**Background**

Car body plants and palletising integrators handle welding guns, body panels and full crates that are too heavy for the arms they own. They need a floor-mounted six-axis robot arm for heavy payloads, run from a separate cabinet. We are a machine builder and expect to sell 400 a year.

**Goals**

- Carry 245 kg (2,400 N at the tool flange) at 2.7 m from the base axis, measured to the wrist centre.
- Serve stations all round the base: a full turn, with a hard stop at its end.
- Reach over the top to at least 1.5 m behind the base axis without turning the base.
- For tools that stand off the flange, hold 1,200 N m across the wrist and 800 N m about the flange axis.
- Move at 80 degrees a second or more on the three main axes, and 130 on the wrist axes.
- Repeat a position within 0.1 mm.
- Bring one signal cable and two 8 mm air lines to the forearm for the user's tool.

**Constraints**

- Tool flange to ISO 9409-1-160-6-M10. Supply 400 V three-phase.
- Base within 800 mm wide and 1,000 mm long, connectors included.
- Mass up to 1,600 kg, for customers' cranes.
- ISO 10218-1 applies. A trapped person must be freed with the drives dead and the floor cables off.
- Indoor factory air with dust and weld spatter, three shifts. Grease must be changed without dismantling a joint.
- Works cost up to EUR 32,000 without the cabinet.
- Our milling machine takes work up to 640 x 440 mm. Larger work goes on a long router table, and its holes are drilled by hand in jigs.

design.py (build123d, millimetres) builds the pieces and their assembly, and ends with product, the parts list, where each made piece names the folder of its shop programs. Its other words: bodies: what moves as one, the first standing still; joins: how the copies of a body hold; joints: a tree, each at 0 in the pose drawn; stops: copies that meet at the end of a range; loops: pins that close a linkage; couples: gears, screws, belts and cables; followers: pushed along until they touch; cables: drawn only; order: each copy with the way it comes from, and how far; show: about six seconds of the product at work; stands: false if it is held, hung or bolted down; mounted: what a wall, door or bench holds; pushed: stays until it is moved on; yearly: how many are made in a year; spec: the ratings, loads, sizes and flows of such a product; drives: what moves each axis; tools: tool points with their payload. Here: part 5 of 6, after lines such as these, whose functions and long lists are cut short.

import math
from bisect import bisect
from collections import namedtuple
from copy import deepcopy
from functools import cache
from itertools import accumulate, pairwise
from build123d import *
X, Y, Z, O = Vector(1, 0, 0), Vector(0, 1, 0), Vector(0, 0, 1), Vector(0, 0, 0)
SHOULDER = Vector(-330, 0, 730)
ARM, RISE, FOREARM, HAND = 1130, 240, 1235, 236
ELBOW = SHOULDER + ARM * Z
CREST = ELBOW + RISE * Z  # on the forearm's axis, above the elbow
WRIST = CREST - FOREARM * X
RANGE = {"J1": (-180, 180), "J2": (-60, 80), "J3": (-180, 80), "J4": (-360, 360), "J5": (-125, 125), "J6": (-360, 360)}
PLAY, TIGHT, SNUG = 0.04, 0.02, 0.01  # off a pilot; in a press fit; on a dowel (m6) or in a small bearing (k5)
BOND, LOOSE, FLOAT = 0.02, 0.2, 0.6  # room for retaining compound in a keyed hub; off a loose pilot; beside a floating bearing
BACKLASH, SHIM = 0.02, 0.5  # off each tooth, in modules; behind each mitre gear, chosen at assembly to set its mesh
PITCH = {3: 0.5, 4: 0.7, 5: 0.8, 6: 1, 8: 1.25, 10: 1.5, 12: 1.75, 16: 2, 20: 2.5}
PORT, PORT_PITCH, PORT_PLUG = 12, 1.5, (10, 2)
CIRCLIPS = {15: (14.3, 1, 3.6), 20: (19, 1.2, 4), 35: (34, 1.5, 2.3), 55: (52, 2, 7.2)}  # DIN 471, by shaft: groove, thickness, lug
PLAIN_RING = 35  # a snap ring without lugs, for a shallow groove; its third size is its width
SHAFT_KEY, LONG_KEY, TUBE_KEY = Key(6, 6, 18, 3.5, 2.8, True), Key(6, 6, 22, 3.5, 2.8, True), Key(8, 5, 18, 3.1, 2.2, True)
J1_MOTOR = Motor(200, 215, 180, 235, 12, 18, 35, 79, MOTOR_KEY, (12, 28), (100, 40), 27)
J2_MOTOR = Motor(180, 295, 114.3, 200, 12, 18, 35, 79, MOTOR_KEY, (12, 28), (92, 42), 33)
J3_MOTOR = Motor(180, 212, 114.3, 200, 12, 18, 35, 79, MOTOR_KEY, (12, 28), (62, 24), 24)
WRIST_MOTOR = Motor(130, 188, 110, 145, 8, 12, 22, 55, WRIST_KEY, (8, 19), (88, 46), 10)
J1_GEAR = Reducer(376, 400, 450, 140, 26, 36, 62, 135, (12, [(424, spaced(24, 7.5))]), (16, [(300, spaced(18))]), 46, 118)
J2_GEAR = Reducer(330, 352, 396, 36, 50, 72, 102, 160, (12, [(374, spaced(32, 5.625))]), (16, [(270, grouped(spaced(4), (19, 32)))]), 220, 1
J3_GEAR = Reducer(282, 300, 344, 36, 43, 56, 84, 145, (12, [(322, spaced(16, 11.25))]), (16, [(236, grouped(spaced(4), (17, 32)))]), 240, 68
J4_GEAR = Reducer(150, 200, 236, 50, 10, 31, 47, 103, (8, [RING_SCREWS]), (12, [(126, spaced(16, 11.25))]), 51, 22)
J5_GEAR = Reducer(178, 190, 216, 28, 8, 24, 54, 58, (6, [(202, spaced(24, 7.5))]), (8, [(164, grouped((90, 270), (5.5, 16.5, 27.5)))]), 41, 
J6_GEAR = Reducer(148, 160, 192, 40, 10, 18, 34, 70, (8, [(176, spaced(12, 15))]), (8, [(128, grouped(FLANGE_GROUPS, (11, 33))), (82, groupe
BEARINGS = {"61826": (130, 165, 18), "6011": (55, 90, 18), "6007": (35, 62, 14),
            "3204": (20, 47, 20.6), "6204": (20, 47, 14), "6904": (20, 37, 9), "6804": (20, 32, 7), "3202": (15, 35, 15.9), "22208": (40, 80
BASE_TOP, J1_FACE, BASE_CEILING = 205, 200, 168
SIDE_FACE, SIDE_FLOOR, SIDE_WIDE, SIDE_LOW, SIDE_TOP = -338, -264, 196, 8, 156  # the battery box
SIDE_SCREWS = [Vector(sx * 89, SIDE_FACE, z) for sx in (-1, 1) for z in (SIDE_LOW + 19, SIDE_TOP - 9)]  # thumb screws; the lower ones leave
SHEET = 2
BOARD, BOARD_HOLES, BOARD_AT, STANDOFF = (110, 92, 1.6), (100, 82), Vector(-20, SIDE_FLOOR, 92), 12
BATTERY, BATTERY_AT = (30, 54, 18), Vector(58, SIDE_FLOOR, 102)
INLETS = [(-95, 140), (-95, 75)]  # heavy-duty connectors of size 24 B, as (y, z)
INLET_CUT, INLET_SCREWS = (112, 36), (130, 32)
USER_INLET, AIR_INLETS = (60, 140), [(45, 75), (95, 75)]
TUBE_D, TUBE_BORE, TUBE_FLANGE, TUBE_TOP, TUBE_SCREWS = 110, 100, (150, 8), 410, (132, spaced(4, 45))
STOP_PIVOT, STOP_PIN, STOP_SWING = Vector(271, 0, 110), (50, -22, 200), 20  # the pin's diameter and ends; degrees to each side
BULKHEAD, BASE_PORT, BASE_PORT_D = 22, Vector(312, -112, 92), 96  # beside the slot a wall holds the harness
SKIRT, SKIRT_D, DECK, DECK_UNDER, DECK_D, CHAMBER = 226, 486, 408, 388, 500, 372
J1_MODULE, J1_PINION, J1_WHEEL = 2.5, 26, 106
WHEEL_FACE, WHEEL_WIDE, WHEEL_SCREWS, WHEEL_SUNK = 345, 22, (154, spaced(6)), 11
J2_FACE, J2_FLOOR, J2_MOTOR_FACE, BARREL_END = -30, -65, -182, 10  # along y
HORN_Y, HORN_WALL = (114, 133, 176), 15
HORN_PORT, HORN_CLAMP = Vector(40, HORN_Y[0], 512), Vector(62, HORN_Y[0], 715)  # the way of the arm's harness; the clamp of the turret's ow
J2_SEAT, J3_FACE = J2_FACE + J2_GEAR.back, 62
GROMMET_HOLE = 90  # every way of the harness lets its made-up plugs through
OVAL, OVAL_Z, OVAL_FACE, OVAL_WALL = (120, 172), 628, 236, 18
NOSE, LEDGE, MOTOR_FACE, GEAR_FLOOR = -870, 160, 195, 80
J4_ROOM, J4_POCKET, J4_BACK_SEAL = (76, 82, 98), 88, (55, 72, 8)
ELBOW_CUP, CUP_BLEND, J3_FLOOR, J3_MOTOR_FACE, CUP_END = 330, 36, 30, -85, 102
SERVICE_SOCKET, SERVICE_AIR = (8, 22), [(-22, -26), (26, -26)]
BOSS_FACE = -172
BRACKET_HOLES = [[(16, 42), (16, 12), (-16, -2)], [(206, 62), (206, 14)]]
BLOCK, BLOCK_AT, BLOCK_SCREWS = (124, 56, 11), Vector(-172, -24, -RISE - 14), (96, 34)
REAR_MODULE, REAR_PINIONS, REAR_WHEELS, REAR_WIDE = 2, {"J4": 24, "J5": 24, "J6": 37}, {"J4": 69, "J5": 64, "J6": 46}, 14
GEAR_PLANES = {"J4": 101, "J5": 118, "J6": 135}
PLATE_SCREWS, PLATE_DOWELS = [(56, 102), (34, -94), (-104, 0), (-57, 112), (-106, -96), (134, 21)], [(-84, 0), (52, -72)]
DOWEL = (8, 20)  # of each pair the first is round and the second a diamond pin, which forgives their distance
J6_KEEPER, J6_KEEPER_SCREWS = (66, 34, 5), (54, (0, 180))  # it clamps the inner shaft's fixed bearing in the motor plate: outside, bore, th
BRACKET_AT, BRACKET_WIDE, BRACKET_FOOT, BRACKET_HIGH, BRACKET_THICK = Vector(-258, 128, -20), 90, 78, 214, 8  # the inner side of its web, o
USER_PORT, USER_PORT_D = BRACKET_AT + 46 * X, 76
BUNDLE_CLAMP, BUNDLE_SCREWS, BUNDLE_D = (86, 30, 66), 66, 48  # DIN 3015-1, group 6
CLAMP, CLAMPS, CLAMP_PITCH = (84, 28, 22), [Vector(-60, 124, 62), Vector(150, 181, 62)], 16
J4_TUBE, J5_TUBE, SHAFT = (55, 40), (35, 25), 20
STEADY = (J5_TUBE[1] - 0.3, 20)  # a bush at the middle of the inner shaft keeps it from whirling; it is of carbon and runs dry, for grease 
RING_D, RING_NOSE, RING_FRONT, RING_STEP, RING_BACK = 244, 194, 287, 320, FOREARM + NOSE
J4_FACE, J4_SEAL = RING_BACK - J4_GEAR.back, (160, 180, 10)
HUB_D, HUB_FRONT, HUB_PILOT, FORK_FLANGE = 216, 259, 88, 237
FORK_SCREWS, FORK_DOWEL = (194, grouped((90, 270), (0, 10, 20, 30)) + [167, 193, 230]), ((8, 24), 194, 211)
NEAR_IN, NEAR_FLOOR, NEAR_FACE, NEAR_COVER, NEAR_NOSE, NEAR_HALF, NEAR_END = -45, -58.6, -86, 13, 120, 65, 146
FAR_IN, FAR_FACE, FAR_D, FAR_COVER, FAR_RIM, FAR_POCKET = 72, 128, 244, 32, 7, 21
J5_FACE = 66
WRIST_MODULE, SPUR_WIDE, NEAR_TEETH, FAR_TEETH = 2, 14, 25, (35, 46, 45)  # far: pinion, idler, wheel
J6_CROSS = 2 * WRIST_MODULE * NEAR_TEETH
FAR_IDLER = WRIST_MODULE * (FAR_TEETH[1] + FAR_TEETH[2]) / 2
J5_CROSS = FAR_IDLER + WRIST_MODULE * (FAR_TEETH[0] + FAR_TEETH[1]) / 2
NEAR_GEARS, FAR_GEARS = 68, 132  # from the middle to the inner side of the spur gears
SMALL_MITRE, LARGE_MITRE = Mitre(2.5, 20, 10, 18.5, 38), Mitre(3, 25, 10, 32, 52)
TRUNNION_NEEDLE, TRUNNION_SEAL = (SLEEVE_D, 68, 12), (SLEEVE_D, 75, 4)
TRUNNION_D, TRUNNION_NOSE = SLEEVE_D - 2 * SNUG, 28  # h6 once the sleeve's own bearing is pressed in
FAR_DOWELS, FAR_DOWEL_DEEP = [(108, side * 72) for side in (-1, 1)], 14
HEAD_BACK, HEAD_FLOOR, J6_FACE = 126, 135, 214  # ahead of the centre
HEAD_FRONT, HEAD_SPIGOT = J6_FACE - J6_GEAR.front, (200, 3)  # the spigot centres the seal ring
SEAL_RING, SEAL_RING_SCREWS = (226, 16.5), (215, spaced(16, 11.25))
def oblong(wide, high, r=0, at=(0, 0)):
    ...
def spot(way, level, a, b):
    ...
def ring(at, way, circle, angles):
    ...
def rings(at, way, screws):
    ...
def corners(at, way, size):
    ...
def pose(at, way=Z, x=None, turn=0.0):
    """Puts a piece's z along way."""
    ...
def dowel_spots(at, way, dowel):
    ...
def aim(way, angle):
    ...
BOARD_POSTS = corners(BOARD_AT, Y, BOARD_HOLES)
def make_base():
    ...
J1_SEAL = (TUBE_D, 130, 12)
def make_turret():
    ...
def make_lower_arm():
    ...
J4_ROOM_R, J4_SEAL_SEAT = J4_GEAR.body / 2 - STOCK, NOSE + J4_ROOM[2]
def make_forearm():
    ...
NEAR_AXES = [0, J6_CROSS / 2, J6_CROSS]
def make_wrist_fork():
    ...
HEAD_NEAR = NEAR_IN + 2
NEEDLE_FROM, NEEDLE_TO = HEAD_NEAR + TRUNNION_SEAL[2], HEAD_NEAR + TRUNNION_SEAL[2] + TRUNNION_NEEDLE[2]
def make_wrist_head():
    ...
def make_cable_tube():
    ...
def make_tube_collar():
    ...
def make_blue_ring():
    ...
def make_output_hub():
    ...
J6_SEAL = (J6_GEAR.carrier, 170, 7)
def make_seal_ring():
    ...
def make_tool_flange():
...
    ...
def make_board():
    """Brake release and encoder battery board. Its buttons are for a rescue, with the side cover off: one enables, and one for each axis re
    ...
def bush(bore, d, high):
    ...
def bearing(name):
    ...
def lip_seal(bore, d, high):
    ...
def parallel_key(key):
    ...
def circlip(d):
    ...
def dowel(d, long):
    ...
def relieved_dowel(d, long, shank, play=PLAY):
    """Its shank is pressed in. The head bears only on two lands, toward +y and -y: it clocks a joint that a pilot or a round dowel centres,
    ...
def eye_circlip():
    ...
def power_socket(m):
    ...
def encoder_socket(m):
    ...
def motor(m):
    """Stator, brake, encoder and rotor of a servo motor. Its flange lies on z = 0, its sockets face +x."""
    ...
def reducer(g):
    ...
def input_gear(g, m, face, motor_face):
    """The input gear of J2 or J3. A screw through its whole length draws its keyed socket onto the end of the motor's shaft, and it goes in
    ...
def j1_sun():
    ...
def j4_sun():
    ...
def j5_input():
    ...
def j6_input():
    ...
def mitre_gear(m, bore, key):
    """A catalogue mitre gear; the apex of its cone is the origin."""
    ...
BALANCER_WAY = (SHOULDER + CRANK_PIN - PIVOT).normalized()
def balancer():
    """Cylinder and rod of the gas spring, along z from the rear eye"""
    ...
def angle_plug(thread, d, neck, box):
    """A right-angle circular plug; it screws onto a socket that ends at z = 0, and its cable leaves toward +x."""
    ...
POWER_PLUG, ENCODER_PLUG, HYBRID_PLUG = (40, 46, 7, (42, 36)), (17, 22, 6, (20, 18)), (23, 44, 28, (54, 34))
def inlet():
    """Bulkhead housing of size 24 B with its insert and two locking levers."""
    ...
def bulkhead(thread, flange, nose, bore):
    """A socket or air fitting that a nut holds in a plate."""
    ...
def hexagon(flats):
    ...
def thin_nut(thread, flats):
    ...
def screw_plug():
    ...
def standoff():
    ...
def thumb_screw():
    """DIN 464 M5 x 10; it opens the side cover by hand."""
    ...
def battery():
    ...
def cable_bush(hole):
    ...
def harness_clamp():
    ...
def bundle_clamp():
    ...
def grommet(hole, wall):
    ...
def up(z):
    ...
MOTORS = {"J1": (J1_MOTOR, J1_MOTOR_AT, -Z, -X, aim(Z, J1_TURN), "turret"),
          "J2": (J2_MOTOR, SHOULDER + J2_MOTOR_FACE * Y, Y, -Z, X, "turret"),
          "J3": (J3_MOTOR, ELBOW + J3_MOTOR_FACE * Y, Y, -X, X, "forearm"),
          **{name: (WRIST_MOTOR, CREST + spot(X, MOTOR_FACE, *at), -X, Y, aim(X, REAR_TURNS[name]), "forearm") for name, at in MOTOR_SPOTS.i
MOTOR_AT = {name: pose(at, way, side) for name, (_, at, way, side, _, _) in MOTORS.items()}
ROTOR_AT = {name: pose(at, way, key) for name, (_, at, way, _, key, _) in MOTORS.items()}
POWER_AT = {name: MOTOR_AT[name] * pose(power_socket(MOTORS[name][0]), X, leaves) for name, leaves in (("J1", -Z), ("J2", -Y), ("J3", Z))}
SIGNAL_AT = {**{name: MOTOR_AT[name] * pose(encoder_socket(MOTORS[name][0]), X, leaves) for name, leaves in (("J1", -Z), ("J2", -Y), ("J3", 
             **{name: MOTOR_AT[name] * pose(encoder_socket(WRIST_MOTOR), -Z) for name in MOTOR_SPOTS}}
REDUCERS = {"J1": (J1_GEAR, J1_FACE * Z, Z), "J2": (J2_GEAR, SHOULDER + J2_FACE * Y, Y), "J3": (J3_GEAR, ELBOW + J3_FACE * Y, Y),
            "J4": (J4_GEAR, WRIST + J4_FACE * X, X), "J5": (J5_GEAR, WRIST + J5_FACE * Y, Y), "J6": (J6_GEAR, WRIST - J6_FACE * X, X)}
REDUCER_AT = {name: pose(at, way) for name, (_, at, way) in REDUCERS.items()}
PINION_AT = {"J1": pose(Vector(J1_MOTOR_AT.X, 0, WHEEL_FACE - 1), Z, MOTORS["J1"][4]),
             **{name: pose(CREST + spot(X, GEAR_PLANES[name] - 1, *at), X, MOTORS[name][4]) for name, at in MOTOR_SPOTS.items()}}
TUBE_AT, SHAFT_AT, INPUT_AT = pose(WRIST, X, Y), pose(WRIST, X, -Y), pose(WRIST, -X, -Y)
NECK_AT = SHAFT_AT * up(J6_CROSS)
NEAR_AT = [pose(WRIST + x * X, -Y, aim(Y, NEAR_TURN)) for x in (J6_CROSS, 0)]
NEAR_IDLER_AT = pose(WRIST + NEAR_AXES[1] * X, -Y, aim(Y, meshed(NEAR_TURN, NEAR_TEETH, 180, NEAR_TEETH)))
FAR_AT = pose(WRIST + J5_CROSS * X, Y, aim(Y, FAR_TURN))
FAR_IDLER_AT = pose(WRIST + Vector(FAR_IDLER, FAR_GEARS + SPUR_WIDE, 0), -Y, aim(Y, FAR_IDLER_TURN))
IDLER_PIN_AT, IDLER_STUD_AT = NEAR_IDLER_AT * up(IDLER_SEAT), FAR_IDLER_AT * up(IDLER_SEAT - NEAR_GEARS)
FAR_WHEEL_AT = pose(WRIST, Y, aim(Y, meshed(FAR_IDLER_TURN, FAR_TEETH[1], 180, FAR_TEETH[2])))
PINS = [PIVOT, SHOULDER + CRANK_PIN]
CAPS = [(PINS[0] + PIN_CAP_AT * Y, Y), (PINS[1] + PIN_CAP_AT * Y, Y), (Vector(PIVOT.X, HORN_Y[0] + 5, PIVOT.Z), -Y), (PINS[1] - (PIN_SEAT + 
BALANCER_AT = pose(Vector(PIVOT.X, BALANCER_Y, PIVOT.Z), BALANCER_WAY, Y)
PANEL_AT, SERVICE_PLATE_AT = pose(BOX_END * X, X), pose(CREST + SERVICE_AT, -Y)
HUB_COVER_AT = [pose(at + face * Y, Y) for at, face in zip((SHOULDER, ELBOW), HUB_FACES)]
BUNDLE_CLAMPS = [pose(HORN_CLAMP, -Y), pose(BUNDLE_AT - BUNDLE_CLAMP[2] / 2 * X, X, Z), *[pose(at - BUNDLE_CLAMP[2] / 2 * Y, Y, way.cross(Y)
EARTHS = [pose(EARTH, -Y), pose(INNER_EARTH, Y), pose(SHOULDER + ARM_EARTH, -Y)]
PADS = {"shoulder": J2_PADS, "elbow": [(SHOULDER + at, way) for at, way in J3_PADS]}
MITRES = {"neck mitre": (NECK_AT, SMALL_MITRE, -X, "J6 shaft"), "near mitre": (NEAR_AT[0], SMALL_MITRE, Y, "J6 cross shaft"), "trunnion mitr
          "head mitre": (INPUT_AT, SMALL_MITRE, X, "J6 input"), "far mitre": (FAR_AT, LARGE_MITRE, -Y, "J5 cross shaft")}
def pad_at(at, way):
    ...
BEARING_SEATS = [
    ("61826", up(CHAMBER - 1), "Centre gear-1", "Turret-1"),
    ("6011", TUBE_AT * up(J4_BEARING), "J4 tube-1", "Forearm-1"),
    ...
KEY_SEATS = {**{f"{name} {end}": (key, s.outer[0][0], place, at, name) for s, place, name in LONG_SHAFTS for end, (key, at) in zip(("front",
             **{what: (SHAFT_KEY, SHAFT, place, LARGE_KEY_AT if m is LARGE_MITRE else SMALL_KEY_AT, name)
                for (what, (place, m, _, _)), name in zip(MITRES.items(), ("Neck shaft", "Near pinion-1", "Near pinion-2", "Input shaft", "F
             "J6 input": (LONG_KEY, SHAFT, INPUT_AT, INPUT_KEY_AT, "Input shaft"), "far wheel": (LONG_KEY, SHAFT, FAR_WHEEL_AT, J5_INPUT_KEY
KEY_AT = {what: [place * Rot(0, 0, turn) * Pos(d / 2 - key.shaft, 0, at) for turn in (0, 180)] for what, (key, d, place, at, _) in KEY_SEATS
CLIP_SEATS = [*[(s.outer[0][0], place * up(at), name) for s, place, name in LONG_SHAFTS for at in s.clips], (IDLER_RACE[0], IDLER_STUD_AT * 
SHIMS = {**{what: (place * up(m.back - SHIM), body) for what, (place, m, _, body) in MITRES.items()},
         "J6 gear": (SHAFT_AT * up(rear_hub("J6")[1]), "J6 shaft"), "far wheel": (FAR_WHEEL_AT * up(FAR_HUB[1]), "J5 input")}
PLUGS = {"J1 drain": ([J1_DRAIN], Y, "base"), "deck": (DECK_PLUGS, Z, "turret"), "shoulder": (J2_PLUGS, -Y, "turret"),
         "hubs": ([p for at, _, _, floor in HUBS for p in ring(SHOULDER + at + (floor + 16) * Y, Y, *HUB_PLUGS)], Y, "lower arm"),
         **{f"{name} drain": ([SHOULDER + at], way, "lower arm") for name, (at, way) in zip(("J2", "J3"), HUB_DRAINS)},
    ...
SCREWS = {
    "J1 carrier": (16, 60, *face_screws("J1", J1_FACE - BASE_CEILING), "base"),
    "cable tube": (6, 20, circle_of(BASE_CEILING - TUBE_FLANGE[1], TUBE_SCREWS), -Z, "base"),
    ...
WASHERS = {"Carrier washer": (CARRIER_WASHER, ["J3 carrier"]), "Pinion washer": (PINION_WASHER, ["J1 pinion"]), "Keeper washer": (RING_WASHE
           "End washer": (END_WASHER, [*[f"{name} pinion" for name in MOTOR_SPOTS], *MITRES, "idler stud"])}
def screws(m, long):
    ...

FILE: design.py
def washers(name):
    size, whats = WASHERS[name]
    return [pose(p - size[2] * SCREWS[what][3], SCREWS[what][3]) * bush(*size) for what in whats for p in SCREWS[what][2]]


def keys(key):
    return [place * parallel_key(key) for what, places in KEY_AT.items() if KEY_SEATS[what][0] == key for place in places]


def circlips(d):
    return [place * circlip(d) for size, place, _ in CLIP_SEATS if size == d]


def clocking(at, way, row):
    """A relieved dowel in the face of a carrier or hub, which lies on the side toward way."""
    size, _, angle = row
    return pose(dowel_spots(at + size[1] / 2 * way, way, row)[0], -way, aim(way, angle)) * relieved_dowel(*size, size[1] / 2)


def second_dowel(face, way, pair, shank):
    """The diamond pin of a pair in a face; its lands lie square to the line to the round one."""
    first, second = (face + spot(way, -shank, *at) for at in pair)
    return pose(second, way, first - second) * relieved_dowel(*DOWEL, shank, SNUG)


def races(name, which):
    return [place * bearing(name)[which] for size, place, _, _ in BEARING_SEATS if size == name]

if __name__ == "__main__":
    gear = {name: reducer(g) for name, (g, _, _) in REDUCERS.items()}
    pin, cap, bearing_sleeve, entry_cover = make_balancer_pin(), make_pin_cap(), make_bearing_sleeve(), make_entry_cover()
    near_pinion, shoulder_pad, elbow_pad, eye_spacer, eye_clip = make_near_pinion(), make_shoulder_pad(), make_elbow_pad(), make_eye_spacer(), eye_circlip()
    small_mitre = mitre_gear(SMALL_MITRE, SHAFT + BOND, SHAFT_KEY)
    cylinder, rod = balancer()
    power_plug, encoder_plug, hybrid_plug = angle_plug(*POWER_PLUG), angle_plug(*ENCODER_PLUG), angle_plug(*HYBRID_PLUG)
    socket, socket_nut = bulkhead(SOCKET_D, oblong(36, 36, 4), (26, 20), 20), thin_nut(SOCKET_D, 30)
    fitting, fitting_nut = bulkhead(FITTING_D, hexagon(20), (17, 18), 10), thin_nut(FITTING_D, 18)
    housing, plug, post, clamp, bundle, small_dowel = inlet(), screw_plug(), standoff(), harness_clamp(), bundle_clamp(), dowel(*DOWEL)
    panels = [(PANEL_AT, SHEET, USER_INLET, AIR_INLETS), (SERVICE_PLATE_AT, SERVICE_THICK, SERVICE_SOCKET, SERVICE_AIR)]
    large, small = ("J1", "J2", "J3"), ("J4", "J5", "J6")

    assembly = Compound(children=[
        Pos() * make_base(),  # Base-1
        up(BASE_CEILING) * make_cable_tube(),  # Cable tube-1
        up(TUBE_TOP) * make_tube_collar(),  # Tube collar-1
        Pos(STOP_PIVOT) * Rot(-STOP_SWING, 0, 0) * make_stop_pin(),  # Stop pin-1
        pose(BASE_PORT, X) * cable_bush(BASE_PORT_D),  # Base cable bush-1
        PANEL_AT * make_connector_plate(),  # Connector plate-1
        *[PANEL_AT * Pos(*at, SHEET) * housing for at in INLETS],  # Heavy connector
        *[place * Pos(*at, thick) * socket for place, thick, at, _ in panels],  # User socket
        *[place * Pos(*at, -5) * socket_nut for place, _, at, _ in panels],  # Socket nut
        *[place * Pos(*at, thick) * fitting for place, thick, _, air in panels for at in air],  # Air fitting
        *[place * Pos(*at, -5) * fitting_nut for place, _, _, air in panels for at in air],  # Fitting nut
        *[place * bush(8.4, 16, 1.6) for place in EARTHS],  # Earth washer
        *[pose(at, -Y) * post for at in BOARD_POSTS],  # Standoff
        pose(BOARD_AT - STANDOFF * Y, -Y) * make_board(),  # Brake board-1
        pose(BATTERY_AT, -Y) * battery(),  # Battery-1
        pose(Vector(0, SIDE_FACE, SIDE_MIDDLE), -Y) * make_side_cover(),  # Side cover-1
        *[pose(p - SHEET * Y, -Y) * thumb_screw() for p in SIDE_SCREWS],  # Thumb screw
        Pos() * make_turret(),  # Turret-1
        REDUCER_AT["J1"] * gear["J1"][0],  # J1 reducer case-1
        REDUCER_AT["J1"] * gear["J1"][1],  # J1 reducer carrier-1
        REDUCER_AT["J1"] * j1_sun(),  # J1 input gear-1
        up(WHEEL_FACE) * make_centre_gear(),  # Centre gear-1
        PINION_AT["J1"] * make_j1_pinion(),  # J1 pinion-1
        up(DECK - J1_SEAL[2]) * lip_seal(J1_SEAL[0] - LOOSE, *J1_SEAL[1:]),  # J1 seal-1
        MOTOR_AT["J1"] * motor(J1_MOTOR)[0],  # J1 stator-1
        MOTOR_AT["J1"] * motor(J1_MOTOR)[1],  # J1 brake-1
        MOTOR_AT["J1"] * motor(J1_MOTOR)[2],  # J1 encoder-1
        ROTOR_AT["J1"] * motor(J1_MOTOR)[3],  # J1 rotor-1
        REDUCER_AT["J2"] * gear["J2"][0],  # J2 reducer case-1
        REDUCER_AT["J2"] * gear["J2"][1],  # J2 reducer carrier-1
        REDUCER_AT["J2"] * input_gear(J2_GEAR, J2_MOTOR, J2_FACE, J2_MOTOR_FACE),  # J2 input gear-1
        MOTOR_AT["J2"] * motor(J2_MOTOR)[0],  # J2 stator-1
        MOTOR_AT["J2"] * motor(J2_MOTOR)[1],  # J2 brake-1
        MOTOR_AT["J2"] * motor(J2_MOTOR)[2],  # J2 encoder-1
        ROTOR_AT["J2"] * motor(J2_MOTOR)[3],  # J2 rotor-1
        *[pad_at(*flank) * shoulder_pad for flank in PADS["shoulder"]],  # Shoulder pad
        pose(HORN_PORT, Y) * grommet(GROMMET_HOLE, HORN_WALL),  # Horn grommet-1
        *[pose(at, Y) * pin for at in PINS],  # Balancer pin
        *[pose(at, way) * cap for at, way in CAPS],  # Pin cap
        *[pose(at, Y) * eye_spacer for at in PINS],  # Eye spacer
        *[pose(at + RACE_TO * Y, Y) * eye_clip for at in PINS],  # Eye circlip
        BALANCER_AT * cylinder,  # Balancer cylinder-1
        BALANCER_AT * rod,  # Balancer rod-1
        Pos(SHOULDER) * make_lower_arm(),  # Lower arm-1
        pose(SHOULDER + Vector(0, OVAL_FACE, OVAL_Z), -Y) * make_oval_cover(),  # Oval cover-1
        *[place * entry_cover for place in HUB_COVER_AT],  # Entry cover
        HUB_COVER_AT[0] * grommet(GROMMET_HOLE, SERVICE_THICK),  # Entry grommet-1
        HUB_COVER_AT[1] * grommet(GROMMET_HOLE, SERVICE_THICK),  # Elbow grommet-1
        *[pad_at(*flank) * elbow_pad for flank in PADS["elbow"]],  # Elbow pad
        REDUCER_AT["J3"] * gear["J3"][0],  # J3 reducer case-1
        REDUCER_AT["J3"] * gear["J3"][1],  # J3 reducer carrier-1
        REDUCER_AT["J3"] * input_gear(J3_GEAR, J3_MOTOR, J3_FACE, J3_MOTOR_FACE),  # J3 input gear-1
        MOTOR_AT["J3"] * motor(J3_MOTOR)[0],  # J3 stator-1
        MOTOR_AT["J3"] * motor(J3_MOTOR)[1],  # J3 brake-1
        MOTOR_AT["J3"] * motor(J3_MOTOR)[2],  # J3 encoder-1
        ROTOR_AT["J3"] * motor(J3_MOTOR)[3],  # J3 rotor-1
        Pos(CREST) * make_forearm(),  # Forearm-1
        clocking(*REDUCERS["J3"][1:], J3_GEAR.dowel),  # Elbow dowel-1
        pose(CREST + (GEAR_FLOOR - BEARINGS["6011"][2]) * X, X) * make_guard_tube(),  # Guard tube-1
        *[pose(CREST + at, Y, Z) * clamp for at in CLAMPS],  # Harness clamp
        pose(CREST + BRACKET_AT, Y) * make_harness_bracket(),  # Harness bracket-1
        *[place * bundle for place in BUNDLE_CLAMPS],  # Bundle clamp
        pose(CREST + USER_PORT, Y) * cable_bush(USER_PORT_D),  # Forearm cable bush-1
        SERVICE_PLATE_AT * make_service_plate(),  # Service plate-1
        pose(CREST + spot(Y, BOSS_FACE, *BRACKET_HOLES[0][0]), -Y) * make_front_tie_plate(),  # Front tie plate-1
        pose(CREST + spot(Y, BOSS_FACE, *BRACKET_HOLES[1][0]), -Y) * make_rear_tie_plate(),  # Rear tie plate-1
        pose(CREST + BLOCK_AT, -X) * make_elbow_block(),  # Elbow block-1
        pose(CREST + LEDGE * X, X) * make_motor_plate(),  # Motor plate-1
        pose(CREST + (LEDGE - J6_KEEPER[2]) * X, X) * make_bearing_keeper(),  # Bearing keeper-1
        pose(CREST + spot(X, LEDGE - DOWEL[1] / 2, *PLATE_DOWELS[0]), X) * small_dowel,  # Dowel-1
        second_dowel(CREST + LEDGE * X, X, PLATE_DOWELS, DOWEL[1] / 2),  # Plate diamond pin-1
        pose(WRIST + spot(Y, FAR_FACE - FAR_DOWEL_DEEP, *FAR_DOWELS[0]), Y) * small_dowel,  # Cover dowel-1
        second_dowel(WRIST + FAR_FACE * Y, Y, FAR_DOWELS, FAR_DOWEL_DEEP),  # Cover diamond pin-1
        *[MOTOR_AT[name] * motor(WRIST_MOTOR)[0] for name in small],  # Wrist stator
        *[MOTOR_AT[name] * motor(WRIST_MOTOR)[1] for name in small],  # Wrist brake
        *[MOTOR_AT[name] * motor(WRIST_MOTOR)[2] for name in small],  # Wrist encoder
        *[ROTOR_AT[name] * motor(WRIST_MOTOR)[3] for name in small],  # Wrist rotor
        *[POWER_AT[name] * power_plug for name in large],  # Power plug
        *[SIGNAL_AT[name] * encoder_plug for name in large],  # Encoder plug
        *[SIGNAL_AT[name] * hybrid_plug for name in small],  # Hybrid plug
        PINION_AT["J4"] * make_end_pinion(),  # End pinion-1
        PINION_AT["J5"] * make_middle_pinion(),  # Middle pinion-1
        PINION_AT["J6"] * make_short_pinion(),  # Short pinion-1
        TUBE_AT * up(FOREARM + GEAR_PLANES["J4"]) * make_j4_gear(),  # J4 gear-1
        TUBE_AT * up(FOREARM + GEAR_PLANES["J5"]) * make_j5_gear(),  # J5 gear-1
        SHAFT_AT * up(FOREARM + GEAR_PLANES["J6"]) * make_j6_gear(),  # J6 gear-1
        TUBE_AT * make_j4_tube(),  # J4 tube-1
        TUBE_AT * make_j5_tube(),  # J5 tube-1
        SHAFT_AT * make_j6_shaft(),  # J6 shaft-1
        SHAFT_AT * up(sum(J6_ENDS) / 2) * bush(SHAFT + PLAY, *STEADY),  # Steady bush-1
        TUBE_AT * up(J4_ENDS[1] - NEEDLE[2]) * bush(NEEDLE[0] + PLAY, *NEEDLE[1:]),  # Needle bearing-1
        *[TUBE_AT * up(at) * bush(*TUBE_SEAL) for at in TUBE_SEALS],  # Tube seal
        *[TUBE_AT * up(at) * bush(*OUTER_SEAL) for at in OUTER_SEALS],  # Outer tube seal
        pose(CREST + J4_SEAL_SEAT * X, X) * lip_seal(*J4_BACK_SEAL),  # J4 back seal-1
        TUBE_AT * up(RING_FRONT) * make_blue_ring(),  # Blue ring-1
        pose(WRIST + (RING_FRONT + 1 + J4_SEAL[2]) * X, -X) * lip_seal(*J4_SEAL),  # J4 seal-1
        REDUCER_AT["J4"] * gear["J4"][0],  # J4 reducer case-1
        REDUCER_AT["J4"] * gear["J4"][1],  # J4 reducer carrier-1
        REDUCER_AT["J4"] * j4_sun(),  # J4 input gear-1
        TUBE_AT * up(HUB_FRONT) * make_output_hub(),  # Output hub-1
        clocking(WRIST + HUB_FRONT * X, X, FORK_DOWEL),  # Fork dowel-1
        Pos(WRIST) * make_wrist_fork(),  # Wrist fork-1
        TUBE_AT * up(J5_CROSS) * mitre_gear(LARGE_MITRE, J5_TUBE[0] + BOND, TUBE_KEY),  # Tube mitre gear-1
        TUBE_AT * up(J5_BEARING - SHIM) * bush(J5_TUBE[0] + 0.1, 45, SHIM),  # Tube shim-1
        *[place * bush(SHAFT + 0.1, 28, SHIM) for place, _ in SHIMS.values()],  # Shim
        TUBE_AT * up(J6_CROSS) * make_neck_sleeve(),  # Neck sleeve-1
        NECK_AT * make_neck_shaft(),  # Neck shaft-1
        FAR_AT * mitre_gear(LARGE_MITRE, SHAFT + BOND, SHAFT_KEY),  # Cross mitre gear-1
        *[place * small_mitre for place in (NECK_AT, *NEAR_AT, INPUT_AT)],  # Mitre gear
        *[place * near_pinion for place in NEAR_AT],  # Near pinion
        *[pose(WRIST + x * X, -Y) * bearing_sleeve for x in (J6_CROSS, 0)],  # Bearing sleeve
        NEAR_IDLER_AT * up(NEAR_GEARS) * make_near_idler(),  # Near idler-1
        IDLER_PIN_AT * make_idler_pin(),  # Idler pin-1
        IDLER_STUD_AT * make_idler_stud(),  # Idler stud-1
        pose(WRIST + NEAR_FACE * Y, -Y) * make_near_cover(),  # Near cover-1
        FAR_AT * make_cross_sleeve(),  # Cross sleeve-1
        FAR_AT * make_bearing_spacer(),  # Bearing spacer-1
        FAR_AT * make_far_pinion(),  # Far pinion-1
        FAR_IDLER_AT * make_far_idler(),  # Far idler-1
        FAR_WHEEL_AT * up(FAR_GEARS) * make_far_wheel(),  # Far wheel-1
        pose(WRIST + FAR_FACE * Y, Y) * make_far_cover(),  # Far cover-1
        REDUCER_AT["J5"] * gear["J5"][0],  # J5 reducer case-1
        REDUCER_AT["J5"] * gear["J5"][1],  # J5 reducer carrier-1
        FAR_WHEEL_AT * up(J5_FACE) * j5_input(),  # J5 input gear-1
        Pos(WRIST) * make_wrist_head(),  # Wrist head-1
        pose(WRIST + NEEDLE_FROM * Y, Y) * bush(TRUNNION_D + PLAY, *TRUNNION_NEEDLE[1:]),  # Trunnion needle bearing-1
        pose(WRIST + HEAD_NEAR * Y, Y) * bush(TRUNNION_D, *TRUNNION_SEAL[1:]),  # Trunnion seal-1
        clocking(*REDUCERS["J5"][1:], J5_GEAR.dowel),  # Head dowel-1
        pose(WRIST, -X, -Y) * make_head_sleeve(),  # Head sleeve-1
        INPUT_AT * make_input_shaft(),  # Input shaft-1
        REDUCER_AT["J6"] * gear["J6"][0],  # J6 reducer case-1
        REDUCER_AT["J6"] * gear["J6"][1],  # J6 reducer carrier-1
        SHAFT_AT * up(-J6_FACE) * j6_input(),  # J6 input gear-1
        pose(WRIST - HEAD_FRONT * X, -X) * make_seal_ring(),  # Seal ring-1
        INPUT_AT * up(HEAD_FRONT + SEAL_RING[1] - J6_SEAL[2]) * lip_seal(J6_SEAL[0] - PLAY, *J6_SEAL[1:]),  # J6 seal-1
        pose(WRIST - J6_FACE * X, -X) * make_tool_flange(),  # Tool flange-1
        *keys(SHAFT_KEY),  # Shaft key
        *keys(LONG_KEY),  # Long key
        *keys(TUBE_KEY),  # Tube key
        *circlips(15),  # Circlip 15
        *circlips(20),  # Circlip 20
        *circlips(35),  # Circlip 35
        *circlips(55),  # Circlip 55
        *washers("Carrier washer"),  # Carrier washer
        *washers("Pinion washer"),  # Pinion washer
        *washers("Keeper washer"),  # Keeper washer
        *washers("End washer"),  # End washer
        *[pose(p, way) * plug for spots, way, _ in PLUGS.values() for p in spots],  # Grease plug
        *races("61826", 0),  # Bearing 61826 inner ring
        *races("61826", 1),  # Bearing 61826 outer ring
        *races("6011", 0),  # Bearing 6011 inner ring
        *races("6011", 1),  # Bearing 6011 outer ring
        *races("6007", 0),  # Bearing 6007 inner ring
        *races("6007", 1),  # Bearing 6007 outer ring
        *races("3204", 0),  # Bearing 3204 inner ring
        *races("3204", 1),  # Bearing 3204 outer ring
        *races("6204", 0),  # Bearing 6204 inner ring
        *races("6204", 1),  # Bearing 6204 outer ring
        *races("6904", 0),  # Bearing 6904 inner ring
        *races("6904", 1),  # Bearing 6904 outer ring
        *races("6804", 0),  # Bearing 6804 inner ring
        *races("6804", 1),  # Bearing 6804 outer ring
        *races("3202", 0),  # Bearing 3202 inner ring
        *races("3202", 1),  # Bearing 3202 outer ring
        *races("22208", 0),  # Bearing 22208 inner ring
        *races("22208", 1),  # Bearing 22208 outer ring
        *screws(3, 8),  # Screw M3x8
        *screws(4, 8),  # Screw M4x8
        *screws(4, 10),  # Screw M4x10
        *screws(5, 10),  # Screw M5x10
        *screws(5, 12),  # Screw M5x12
        *screws(5, 16),  # Screw M5x16
        *screws(5, 20),  # Screw M5x20
        *screws(6, 12),  # Screw M6x12
        *screws(6, 16),  # Screw M6x16
        *screws(6, 20),  # Screw M6x20
        *screws(6, 25),  # Screw M6x25
        *screws(6, 45),  # Screw M6x45
        *screws(6, 70),  # Screw M6x70
        *screws(8, 16),  # Screw M8x16
        *screws(8, 20),  # Screw M8x20
        *screws(8, 25),  # Screw M8x25
        *screws(8, 30),  # Screw M8x30
        *screws(8, 35),  # Screw M8x35
        *screws(8, 40),  # Screw M8x40
        *screws(8, 55),  # Screw M8x55
        *screws(8, 60),  # Screw M8x60
        *screws(10, 20),  # Screw M10x20
        *screws(10, 80),  # Screw M10x80
        *screws(12, 35),  # Screw M12x35
        *screws(12, 45),  # Screw M12x45
        *screws(12, 50),  # Screw M12x50
        *screws(12, 70),  # Screw M12x70
        *screws(12, 220),  # Screw M12x220
        *screws(12, 240),  # Screw M12x240
        *screws(16, 60),  # Screw M16x60
        *screws(20, 100),  # Screw M20x100
    ])


# ================================================================ the product
def numbered(items):
    """Pin-1, Pin-2 and so on for a list of pieces' names."""
    return [f"{name}-{items[:k + 1].count(name)}" for k, name in enumerate(items)]


def copies(name, *numbers):
    return [f"{name}-{k}" for k in numbers or (1,)]


def one(*names):
    return [name if name[-1].isdigit() and "-" in name else f"{name}-1" for name in names]


def xyz(v):
    return [round(c, 3) for c in v]


def thread(male, d, a, b, pitch=None):
    return {"male": male, "d": d, "pitch": pitch or PITCH[d], "from": xyz(a), "to": xyz(b)}


def shared_out(rows):
    """The copies of each row (what, piece, count), numbered in this order."""
    names = iter(numbered([piece for _, piece, count in rows for _ in range(count)]))
    return {what: [next(names) for _ in range(count)] for what, _, count in rows}


KEY_NAMES = {SHAFT_KEY: "Shaft key", LONG_KEY: "Long key", TUBE_KEY: "Tube key"}
SCREW_COPIES = shared_out([(what, f"Screw M{m}x{long}", len(spots)) for what, (m, long, spots, _, _) in SCREWS.items()])
WASHER_COPIES = shared_out([(what, name, len(SCREWS[what][2])) for name, (_, whats) in WASHERS.items() for what in whats])
PLUG_COPIES = shared_out([(what, "Grease plug", len(spots)) for what, (spots, _, _) in PLUGS.items()])
KEY_COPIES = shared_out([(what, KEY_NAMES[row[0]], 2) for what, row in KEY_SEATS.items()])
SHIM_COPIES = shared_out([(what, "Shim", 1) for what in SHIMS])
RACES = list(zip(*(numbered([f"Bearing {row[0]} {side} ring" for row in BEARING_SEATS]) for side in ("inner", "outer"))))
KEYS = [one(key, row[4]) for what, row in KEY_SEATS.items() for key in KEY_COPIES[what]]
CLIPS = [one(clip, row[2]) for clip, row in zip(numbered([f"Circlip {d}" for d, _, _ in CLIP_SEATS]), CLIP_SEATS)]

# The iron is EN-GJS-500-7, stress-relieved, and the forearm A356-T6; the foundry's heat treatment isn't a step of their processes
WHITE, IRON, GEAR_STEEL = "#eeeef4 paint", "ductile iron", "case-hardening steel 16MnCr5"
MADE = {
    **{name: (IRON, WHITE) for name in ("Base", "Turret", "Lower arm", "Wrist fork", "Wrist head")},
    "Forearm": ("aluminium A356", WHITE),
    "Blue ring": ("steel C45", "#1c8fd6 paint"),
    "Output hub": ("steel C45", WHITE),
    "Pin cap": ("steel C45", WHITE),
    **{name: ("alloy steel 42CrMo4", "blackened steel") for name in ("Tool flange", "Balancer pin", "Stop pin")},
    **{name: ("alloy steel 42CrMo4", "steel") for name in ("Input shaft", "Neck shaft", "Idler pin", "Idler stud")},
    **{name: ("steel C45", "steel") for name in ("Head sleeve", "Neck sleeve", "Cross sleeve", "Bearing spacer")},
    "Bearing sleeve": (GEAR_STEEL, "steel"),
    **{name: ("steel C45", "blackened steel") for name in ("Cable tube", "Tube collar", "Eye spacer")},
    **{name: ("aluminium 6061-T6", WHITE) for name in ("Seal ring", "Near cover", "Far cover", "Elbow block")},
    "Motor plate": ("aluminium 6061-T6", "aluminium"),
    **{name: (GEAR_STEEL, "steel") for name in ("Centre gear", "J1 pinion", "End pinion", "Middle pinion", "Short pinion", "J4 gear", "J5 gear", "J6 gear", "Near pinion", "Near idler", "Far pinion", "Far idler", "Far wheel")},
    **{name: ("hardened shaft steel", "steel") for name in ("J4 tube", "J5 tube", "J6 shaft")},
    **{name: ("steel DC01", WHITE) for name in ("Connector plate", "Service plate", "Entry cover", "Front tie plate", "Rear tie plate")},
    "Side cover": ("steel DC01", "#a6a6a6 paint"),
    "Harness bracket": ("mild steel S235", WHITE),
    "Bearing keeper": ("mild steel S235", "steel"),
    "Guard tube": ("PP", "black plastic"),
    **{name: ("TPU", "#d8d8dc plastic") for name in ("Shoulder pad", "Elbow pad")},
    "Oval cover": ("TPE", "#3c3c40 plastic"),
    "Brake board": ("FR4", "green"),
}


def bought(what, grams, finish="steel", material="steel", threads=None):
    return {"bought": what, "grams": round(grams), "finish": finish, "material": material, **({"threads": threads} if threads else {})}


def motor_pieces(name, m, rating, brake):
    what, black = f"AC servo motor 400 V {rating}, {m.frame} frame, with shaft seal, 24 V {brake} N m brake and absolute encoder", "#1d1d1f paint"
    power, signal = power_socket(m), encoder_socket(m)
    return {f"{name} stator": bought(what, 610 * m.kg, black, threads=None if m is WRIST_MOTOR else [thread(True, POWER_PLUG[0], power, power - 10 * X, 1.5)]),
            f"{name} brake": bought(what, 150 * m.kg, black), f"{name} rotor": bought(what, 230 * m.kg, threads=[thread(False, m.end[0], m.reach * Z, (m.reach - m.end[1]) * Z)]),
            f"{name} encoder": bought(what, 0.0006 * m.cap[0] ** 2 * m.cap[1], black, "aluminium", [thread(True, 23, signal, signal + 10 * Z, 1) if m is WRIST_MOTOR else thread(True, 17, signal, signal - 10 * X, 1)])}


def reducer_pieces(name, g, torque):
    what, m = f"{name} sealed {'hollow ' * (name in ('J1', 'J4'))}cycloidal reducer {torque} N m, ratio {g.ratio}", g.face_screws[0]
    sun = [thread(False, 8, p, p - 9 * Z) for p in ring((WHEEL_FACE - J1_FACE) * Z, Z, *WHEEL_SCREWS)] if name == "J1" else None
    return {f"{name} reducer case": bought(what, 135 * g.kg, "#8c8c92 paint"), f"{name} input gear": bought(what, 25 * g.kg, threads=sun),
            f"{name} reducer carrier": bought(what, 840 * g.kg, "#77777c paint", threads=[thread(False, m, p, p + 2.2 * m * Z) for p in rings(O, Z, g.face_screws)])}


def bearing_pieces(name):
    bore, d, wide = BEARINGS[name]
    grams, kind = 0.0044 * (d * d - bore * bore) * wide, "open double-row ball" if name in ("3204", "3202") else "sealed spherical roller" if name == "22208" else "sealed ball"
    return {f"Bearing {name} {side} ring": {"bought": f"BEARING {name}"} if name in ("6204", "6804") else bought(f"{kind} bearing {name}, {bore} x {d} x {wide}", share * grams)
            for side, share in (("inner", 0.3), ("outer", 0.7))}


PIECES = {
    **{name: {"folder": name.lower().replace(" ", "_"), "material": material, "finish": finish} for name, (material, finish) in MADE.items()},

    **motor_pieces("J1", J1_MOTOR, "5.5 kW 26 N m, 1.6 N m/A", 40), **motor_pieces("J2", J2_MOTOR, "7.5 kW 40 N m, 1.6 N m/A", 72),
    **motor_pieces("J3", J3_MOTOR, "5.5 kW 28 N m, 1.6 N m/A", 60), **motor_pieces("Wrist", WRIST_MOTOR, "2.5 kW 12 N m, 1.3 N m/A", 22),
    **{piece: row for (name, (g, _, _)), torque in zip(REDUCERS.items(), (4900, 7000, 5900, 1470, 1400, 1000)) for piece, row in reducer_pieces(name, g, torque).items()},
    **{piece: row for name in BEARINGS for piece, row in bearing_pieces(name).items()},
    **{f"Screw M{m}x{long}": {"bought": f"ISO4762 M{m}x{long}", "finish": "zinc steel"} for m, long, *_ in SCREWS.values()},
    "Needle bearing": bought("drawn cup needle bearing HK3516", 36),
    "Trunnion needle bearing": bought("drawn cup needle bearing HK6012, 60 x 68 x 12, static rating 32 kN", 49),
    "Steady bush": bought("carbon graphite bush 20 x 24.7 x 20, for dry running", 6, "black plastic", "carbon graphite"),
    "Mitre gear": bought("case-hardened and ground mitre gear, module 2.5, 20 teeth, bore 20 with two keyways", 150),
    "Tube mitre gear": bought("case-hardened and ground mitre gear, module 3, 25 teeth, bore 35 with two keyways", 330),
    "Cross mitre gear": bought("case-hardened and ground mitre gear, module 3, 25 teeth, bore 20 with two keyways", 370),
    **{name: bought(f"dowel pin ISO 8734 {d} x {long}", 0.0062 * d * d * long) for name, (d, long) in (("Dowel", DOWEL), ("Cover dowel", DOWEL))},
    **{name: bought(f"hardened diamond locating pin {d} x {long}, shank m6 x {shank:g}, head g6", 0.005 * d * d * long)
       for name, (d, long), shank in (("Plate diamond pin", DOWEL, DOWEL[1] / 2), ("Cover diamond pin", DOWEL, FAR_DOWEL_DEEP))},
    **{name: bought(f"hardened diamond locating pin {d} x {long}, shank m6, head e7", 0.005 * d * d * long)
       for name, ((d, long), _, _) in (("Elbow dowel", J3_GEAR.dowel), ("Head dowel", J5_GEAR.dowel), ("Fork dowel", FORK_DOWEL))},
    "Eye circlip": {**bought("circlip DIN 472 80 x 2.5", 27, "blackened steel", "spring steel"), "flexible": True},
    **{name: bought(f"parallel key DIN 6885 B {key.wide} x {key.high} x {key.long}", 0.0078 * key.wide * key.high * key.long) for key, name in KEY_NAMES.items()},
    **{f"Circlip {d}": {**bought(f"{'snap ring SW' if d == PLAIN_RING else 'circlip DIN 471'} {d} x {thick}", 0.02 * d * thick * lug, "blackened steel", "spring steel"), "flexible": True} for d, (_, thick, lug) in CIRCLIPS.items()},
    "Shim": bought(f"shim DIN 988 20 x 28 x {SHIM}", 1),
    "Tube shim": bought(f"shim DIN 988 35 x 45 x {SHIM}", 2),
    "Tube seal": bought("shaft seal 20 x 26 x 4, for needle bearings", 2, "black rubber", "rubber NBR"),
    "Outer tube seal": bought("shaft seal 35 x 42 x 4, for needle bearings", 3, "black rubber", "rubber NBR"),
    "Trunnion seal": bought("springless shaft seal 60 x 75 x 4", 12, "black rubber", "rubber NBR"),
    "J4 back seal": bought("shaft seal 55 x 72 x 8", 20, "black rubber", "rubber NBR"),
    "J1 seal": bought("shaft seal 110 x 130 x 12", 55, "black rubber", "rubber NBR"),
    "J4 seal": bought("shaft seal 160 x 180 x 10", 70, "black rubber", "rubber NBR"),
    "J6 seal": bought("shaft seal 148 x 170 x 7, from the reducer's maker", 45, "black rubber", "rubber NBR"),
    "Balancer cylinder": bought("nitrogen gas tension spring 24 kN, stroke 290, with eyes for 80 mm bearings", 19000, WHITE),
    "Balancer rod": bought("nitrogen gas tension spring 24 kN, stroke 290, with eyes for 80 mm bearings", 7000, "chrome"),
    "Grease plug": bought("taper screw plug DIN 906 M12 x 1.5, coated with thread sealant", 7, "zinc steel", threads=[thread(True, PORT, PORT_PLUG[1] * Z, (PORT_PLUG[1] - PORT_PLUG[0]) * Z, PORT_PITCH)]),
    "Heavy connector": bought("heavy-duty connector 24 B, bulkhead housing with modular insert and cable clamp frame, 500 V 70 A", 420, "grey paint", "aluminium", [thread(False, 4, p, p + 7 * Z) for p in corners(O, Z, INLET_SCREWS)]),
    "User socket": bought("circular socket, 24 pins, 24 V 3 A", 60, "chrome", "brass", [thread(True, SOCKET_D, O, -16 * Z, 1.5)]),
    "Socket nut": bought("lock nut M24 x 1.5", 12, "chrome", "brass", [thread(False, SOCKET_D, O, 5 * Z, 1.5)]),
    "Air fitting": bought("bulkhead push-in fitting, 8 mm", 30, "chrome", "brass", [thread(True, FITTING_D, O, -16 * Z, 1)]),
    "Fitting nut": bought("lock nut of a bulkhead fitting", 6, "chrome", "brass", [thread(False, FITTING_D, O, 5 * Z, 1)]),
    "Power plug": bought("keyed angle plug M40, 630 V 70 A", 380, "#1d1d1f paint", "zinc", [thread(False, POWER_PLUG[0], O, -8 * Z, 1.5)]),
    "Encoder plug": bought("keyed angle plug M17, 12 pins", 60, "#1d1d1f paint", "zinc", [thread(False, 17, O, -8 * Z, 1)]),
    "Hybrid plug": bought("keyed angle plug M23 for power, brake and encoder, 630 V 28 A", 240, "#1d1d1f paint", "zinc", [thread(False, 23, O, -8 * Z, 1)]),
    **{name: bought(f"split grommet with {insert}, for a {GROMMET_HOLE} mm hole in a {wall} mm wall", 45 + 3 * wall, "black rubber", "rubber NBR")
       for name, insert, wall in (("Horn grommet", "strain relief insert", HORN_WALL), ("Entry grommet", "strain relief insert", SERVICE_THICK), ("Elbow grommet", "sliding ring", SERVICE_THICK))},
    **{name: bought(f"split cable bush with strain relief insert, for a {hole} mm hole", hole, "black rubber", "rubber NBR") for name, hole in (("Base cable bush", BASE_PORT_D), ("Forearm cable bush", USER_PORT_D))},
    "Harness clamp": bought("split clamp block for 3 cables of 12 mm", 50, "black plastic", "PA6"),
    "Bundle clamp": bought(f"split clamp DIN 3015-1 with rubber liner, for {BUNDLE_D} mm", 110, "black plastic", "PA6"),
    "Standoff": bought("hexagon standoff M3 x 12", 3, "brass", "brass", [thread(True, 3, O, -6 * Z), thread(False, 3, STANDOFF * Z, (STANDOFF - 7) * Z)]),
    "Battery": bought("encoder battery pack, lithium primary 3.6 V 5 Ah, with holder and plug", 60, "black plastic", "ABS"),
    "Thumb screw": bought("knurled thumb screw DIN 464 M5 x 10", 16, "zinc steel", threads=[thread(True, 5, O, -10 * Z)]),
    "Earth washer": {"bought": "ISO7089 M8"},
    "Carrier washer": bought("washer ISO 7089 M16, 300 HV", 11, "zinc steel"),
    "Pinion washer": bought("large washer ISO 7094 M12", 43, "zinc steel"),
    "End washer": bought("large washer ISO 7094 M8", 13, "zinc steel"),
    "Keeper washer": bought("large washer ISO 7093 M4", 1, "zinc steel"),
}


def motor_copies(name):
    """Stator, brake, encoder, rotor."""
    k = int(name[1])
    return [f"{name} {part}-1" if k < 4 else f"Wrist {part}-{k - 3}" for part in ("stator", "brake", "encoder", "rotor")]


def reducer_copies(name):
    return one(f"{name} reducer case", f"{name} reducer carrier", f"{name} input gear")


BODIES = {
    "base": one("Base", "J1 reducer carrier", "Cable tube"),
    "stop pin": one("Stop pin"),
    "turret": one("Turret", "J1 reducer case", "J2 reducer carrier", "J1 seal", "Horn grommet", "Bundle clamp-1", "Balancer pin-1", "Eye spacer-1", "Pin cap-1", "Pin cap-3")
    + copies("Shoulder pad", 1, 2) + copies("Power plug", 1, 2) + copies("Encoder plug", 1, 2),
    "lower arm": one("Lower arm", "J2 reducer case", "J3 reducer case", "Oval cover", "Entry grommet", "Elbow grommet", "Balancer pin-2", "Eye spacer-2", "Pin cap-2", "Pin cap-4", "Bundle clamp-5", "Earth washer-3")
    + copies("Entry cover", 1, 2) + copies("Elbow pad", 1, 2),
    "forearm": one("Forearm", "J3 reducer carrier", "J4 reducer case", "Blue ring", "J4 seal", "Motor plate", "Service plate", "Front tie plate", "Rear tie plate", "Elbow block",
                   "Guard tube", "J4 back seal", "Bearing keeper", "Elbow dowel", "Harness bracket", "Forearm cable bush", "User socket-2", "Socket nut-2", "Power plug-3", "Encoder plug-3")
    + copies("Harness clamp", 1, 2) + copies("Air fitting", 3, 4) + copies("Fitting nut", 3, 4) + copies("Hybrid plug", 1, 2, 3) + one("Dowel", "Plate diamond pin") + copies("Bundle clamp", 2, 3, 4),
    "wrist": one("Wrist fork", "Output hub", "J4 reducer carrier", "J5 reducer case", "Near cover", "Far cover", "Cross sleeve", "Neck sleeve", "Idler pin", "Idler stud", "Fork dowel")
    + copies("Bearing sleeve", 1, 2) + one("Cover dowel", "Cover diamond pin"),
    "head": one("Wrist head", "J5 reducer carrier", "J6 reducer case", "Head sleeve", "Seal ring", "J6 seal", "Head dowel", "Trunnion needle bearing", "Trunnion seal"),
    "flange": one("Tool flange", "J6 reducer carrier"),
    "balancer cylinder": one("Balancer cylinder", "Eye circlip-1"),
    "balancer rod": one("Balancer rod", "Eye circlip-2"),
    "centre gear": one("Centre gear", "J1 input gear"),
    "J1 rotor": one("J1 pinion"), "J2 rotor": one("J2 input gear"), "J3 rotor": one("J3 input gear"),
    "J4 rotor": one("End pinion"), "J5 rotor": one("Middle pinion"), "J6 rotor": one("Short pinion"),
    "J4 tube": one("J4 tube", "J4 gear", "J4 input gear", "Needle bearing") + copies("Outer tube seal", 1, 2),
    "J5 tube": one("J5 tube", "J5 gear", "Tube mitre gear", "Tube shim") + copies("Tube seal", 1, 2),
    "J5 cross shaft": one("Far pinion", "Cross mitre gear", "Bearing spacer"),
    "J5 idler": one("Far idler"),
    "J5 input": one("J5 input gear", "Far wheel"),
    "J6 shaft": one("J6 shaft", "J6 gear", "Steady bush", "Neck shaft", "Mitre gear-1"),
    "J6 cross shaft": one("Near pinion-1", "Mitre gear-2"),
    "J6 idler": one("Near idler"),
    "J6 trunnion shaft": one("Near pinion-2", "Mitre gear-3"),
    "J6 input": one("Input shaft", "Mitre gear-4", "J6 input gear"),
}
SEATED = [[race, holder] for pair, row in zip(RACES, BEARING_SEATS) for race, holder in zip(pair, row[2:])]
for piece, holder in SEATED + KEYS + CLIPS:
    next(members for members in BODIES.values() if holder in members).append(piece)
for name, row in MOTORS.items():
    BODIES[row[5]] += motor_copies(name)[:3]
    BODIES[f"{name} rotor"] += motor_copies(name)[3:]
for table, names in ((SCREWS, SCREW_COPIES), (SCREWS, WASHER_COPIES), (PLUGS, PLUG_COPIES), (SHIMS, SHIM_COPIES)):
    for what, members in names.items():
        BODIES[table[what][-1]] += members

# These rings slide in: the outer rings of the 6011, the 6007 and the 6904 are clamped by keepers, and the others float.
SLIDING = one(*[f"Bearing {size} {side} ring" for side, sizes in (("outer", ("6011", "6007", "61826", "6904")), ("inner", ("6804",))) for size in sizes])
PRESSED = [pair for pair in SEATED if pair[0] not in SLIDING] + [one(*pair) for pair in (
    ("J1 seal", "Turret"), ("J4 seal", "Blue ring"), ("J6 seal", "Seal ring"), ("J4 back seal", "Forearm"), ("Balancer pin-1", "Turret"), ("Balancer pin-2", "Lower arm"), ("Needle bearing", "J4 tube"),
    ("Idler pin", "Wrist fork"), ("Base cable bush", "Base"), ("Forearm cable bush", "Forearm"), ("Trunnion needle bearing", "Wrist head"), ("Trunnion seal", "Wrist head"),
    ("Elbow dowel", "J3 reducer carrier"), ("Head dowel", "J5 reducer carrier"), ("Fork dowel", "Output hub"),
    ("Dowel", "Forearm"), ("Plate diamond pin", "Forearm"), ("Cover dowel", "Wrist fork"), ("Cover diamond pin", "Wrist fork"))]
PRESSED += [one(f"{name}-{k}", holder) for name, holder in (("Tube seal", "J5 tube"), ("Outer tube seal", "J4 tube")) for k in (1, 2)]
# Keys carry the gears' torque, and end screws, circlips and shoulders hold them along their shafts; retaining compound keeps the hubs from fretting, and lets go when it is warmed.
BONDED = [one(*pair) for pair in (
    ("J1 pinion", "J1 rotor"), ("J2 input gear", "J2 rotor"), ("J3 input gear", "J3 rotor"), ("End pinion", "Wrist rotor-1"), ("Middle pinion", "Wrist rotor-2"), ("Short pinion", "Wrist rotor-3"),
    ("J4 gear", "J4 tube"), ("J5 gear", "J5 tube"), ("J6 gear", "J6 shaft"), ("Tube mitre gear", "J5 tube"), ("Cross mitre gear", "Far pinion"),
    ("Far wheel", "J5 input gear"), ("Mitre gear-1", "Neck shaft"), ("Mitre gear-2", "Near pinion-1"), ("Mitre gear-3", "Near pinion-2"), ("Mitre gear-4", "Input shaft"),
    ("Steady bush", "J6 shaft"), ("Tube collar", "Cable tube"))]
SNAPPED = CLIPS + [one("Oval cover", "Lower arm"), one("Horn grommet", "Turret"), one("Entry grommet", "Entry cover-1"), one("Elbow grommet", "Entry cover-2"),
                   one("Eye circlip-1", "Balancer cylinder"), one("Eye circlip-2", "Balancer rod")]
# Liquid sealant goes on the screwed faces of the grease rooms and of the covers; it isn't listed as a join.
# On the side cover it sets before the cover is fitted, and seals as a gasket that doesn't stick to the base, so that a rescuer can take the cover off by hand
JOINS = [[*pair, kind] for kind, pairs in (("press", PRESSED), ("glue", BONDED), ("snap", SNAPPED)) for pair in pairs]


def hinge(name, on, at, axis, moves=None):
    return {"name": name, "type": "hinge", "on": on, "moves": moves or name, "at": xyz(at), "axis": xyz(axis), **({"range": list(RANGE[name])} if name in RANGE else {})}


JOINTS = [
    hinge("J1", "base", O, Z, "turret"), hinge("J2", "turret", SHOULDER, -Y, "lower arm"), hinge("J3", "lower arm", ELBOW, -Y, "forearm"),
    hinge("J4", "forearm", WRIST + J4_FACE * X, X, "wrist"), hinge("J5", "wrist", WRIST, -Y, "head"), hinge("J6", "head", WRIST - J6_FACE * X, X, "flange"),
    *[hinge(f"{name} rotor", row[5], row[1], Vector(*map(abs, row[2]))) for name, row in MOTORS.items()],
    hinge("centre gear", "turret", WHEEL_FACE * Z, Z),
    hinge("J4 tube", "forearm", CREST, X), hinge("J5 tube", "wrist", WRIST + HUB_FRONT * X, X), hinge("J6 shaft", "wrist", WRIST + HUB_FRONT * X, X),
    *[hinge(name, "wrist", WRIST + x * X, Y) for name, x in (("J5 cross shaft", J5_CROSS), ("J5 idler", FAR_IDLER), ("J5 input", 0), ("J6 cross shaft", J6_CROSS), ("J6 idler", NEAR_AXES[1]), ("J6 trunnion shaft", 0))],
    hinge("J6 input", "head", WRIST - SMALL_MITRE.back * X, X),
    hinge("balancer cylinder", "turret", BALANCER_AT.position, Y),
    {**hinge("stop pin", "base", STOP_PIVOT, X), "range": [0, 2 * STOP_SWING]},
    {"name": "balancer rod", "type": "slide", "on": "balancer cylinder", "moves": "balancer rod", "at": xyz(BALANCER_AT.position + 440 * BALANCER_WAY), "axis": list(BALANCER_WAY)},
]


def couple(follows, drive, ratio, follower, driver, unit=False):
    return {"follows": follows, "drive": drive, "ratio": ratio, "between": one(follower, driver), **({"unit": True} if unit else {})}


REAR_RATIO = {name: teeth / REAR_PINIONS[name] for name, teeth in REAR_WHEELS.items()}
# The wrist is coupled: the rotors of J5 and J6 also turn by -REAR_RATIO x J4, and the trunnion shaft of J6 with J5.
# Each couple names only its own axis
COUPLES = [
    couple("centre gear", "J1", -J1_GEAR.ratio, "J1 input gear", "J1 reducer carrier", True),
    couple("J1 rotor", "centre gear", -J1_WHEEL / J1_PINION, "J1 pinion", "Centre gear"),
    couple("J2 rotor", "J2", J2_GEAR.ratio, "J2 input gear", "J2 reducer case", True),
    couple("J3 rotor", "J3", -J3_GEAR.ratio, "J3 input gear", "J3 reducer case", True),
    couple("J4 tube", "J4", J4_GEAR.ratio, "J4 input gear", "J4 reducer carrier", True),
    couple("J4 rotor", "J4 tube", -REAR_RATIO["J4"], "End pinion", "J4 gear"),
    couple("J5 input", "J5", -J5_GEAR.ratio, "J5 input gear", "J5 reducer carrier", True),
    couple("J5 idler", "J5 input", -FAR_TEETH[2] / FAR_TEETH[1], "Far idler", "Far wheel"),
    couple("J5 cross shaft", "J5 idler", -FAR_TEETH[1] / FAR_TEETH[0], "Far pinion", "Far idler"),
    couple("J5 tube", "J5 cross shaft", -1, "Tube mitre gear", "Cross mitre gear"),
    couple("J5 rotor", "J5 tube", -REAR_RATIO["J5"], "Middle pinion", "J5 gear"),
    couple("J6 input", "J6", J6_GEAR.ratio, "J6 input gear", "J6 reducer carrier", True),
    couple("J6 trunnion shaft", "J6 input", -1, "Mitre gear-3", "Mitre gear-4"),
    couple("J6 idler", "J6 trunnion shaft", -1, "Near idler", "Near pinion-2"),
    couple("J6 cross shaft", "J6 idler", -1, "Near pinion-1", "Near idler"),
    couple("J6 shaft", "J6 cross shaft", 1, "Mitre gear-1", "Mitre gear-2"),
    couple("J6 rotor", "J6 shaft", -REAR_RATIO["J6"], "Short pinion", "J6 gear"),
]
# At the joint: rated and peak torque in N m (motor x ratio x 0.85, or what the reducer bears), degrees a second, the axis that turns its motor too.
# At full reach weight and payload ask 12,600 N m of J2; the balancer takes 6,400 of it, and leaves the drive 6,200.
# The motor of J6 turns with J4 as well as with J5
DRIVES = [{"joint": name, "by": motor_copies(name)[::3], "rated": rated, "peak": peak, "speed": speed, "brake": True, **({"with": also} if also else {})}
          for name, rated, peak, speed, also in (("J1", 4140, 12000, 118, None), ("J2", 7000, 17500, 100, None), ("J3", 5700, 14200, 95, None),
                                                 ("J4", 1420, 3400, 170, None), ("J5", 1400, 3400, 150, "J4"), ("J6", 1000, 2500, 220, "J5"))]


def put(names, way=None, travel=60):
    names = [names] if isinstance(names, str) else names
    return {"put": [name if name[0] == "@" else one(name)[0] for name in names], **({"from": xyz(way), "travel": travel} if way else {})}


def drive_in(*whats, more=2):
    """Screws, after their washers."""
    return [put(names[what], SCREWS[what][3], SCREWS[what][1] + more) for what in whats for names in (WASHER_COPIES, SCREW_COPIES) if what in names]


def plug_in(*whats):
    return [put(PLUG_COPIES[what], PLUGS[what][1], 16) for what in whats]


def aside(name, steps, way, travel):
    """Built on the bench, then put in."""
    return [{"group": name, "steps": steps}, put("@" + name, way, travel)]


def race(size, k=1):
    return [f"Bearing {size} {side} ring-{k}" for side in ("inner", "outer")]


def keys_in(what):
    return [put(name, place.x_axis.direction, 7) for name, place in zip(KEY_COPIES[what], KEY_AT[what])]


def mitre_on(what, name):
    way = MITRES[what][2]
    return [put(SHIM_COPIES[what], way, 25), *keys_in(what), put(name, way, 30), *drive_in(what)]
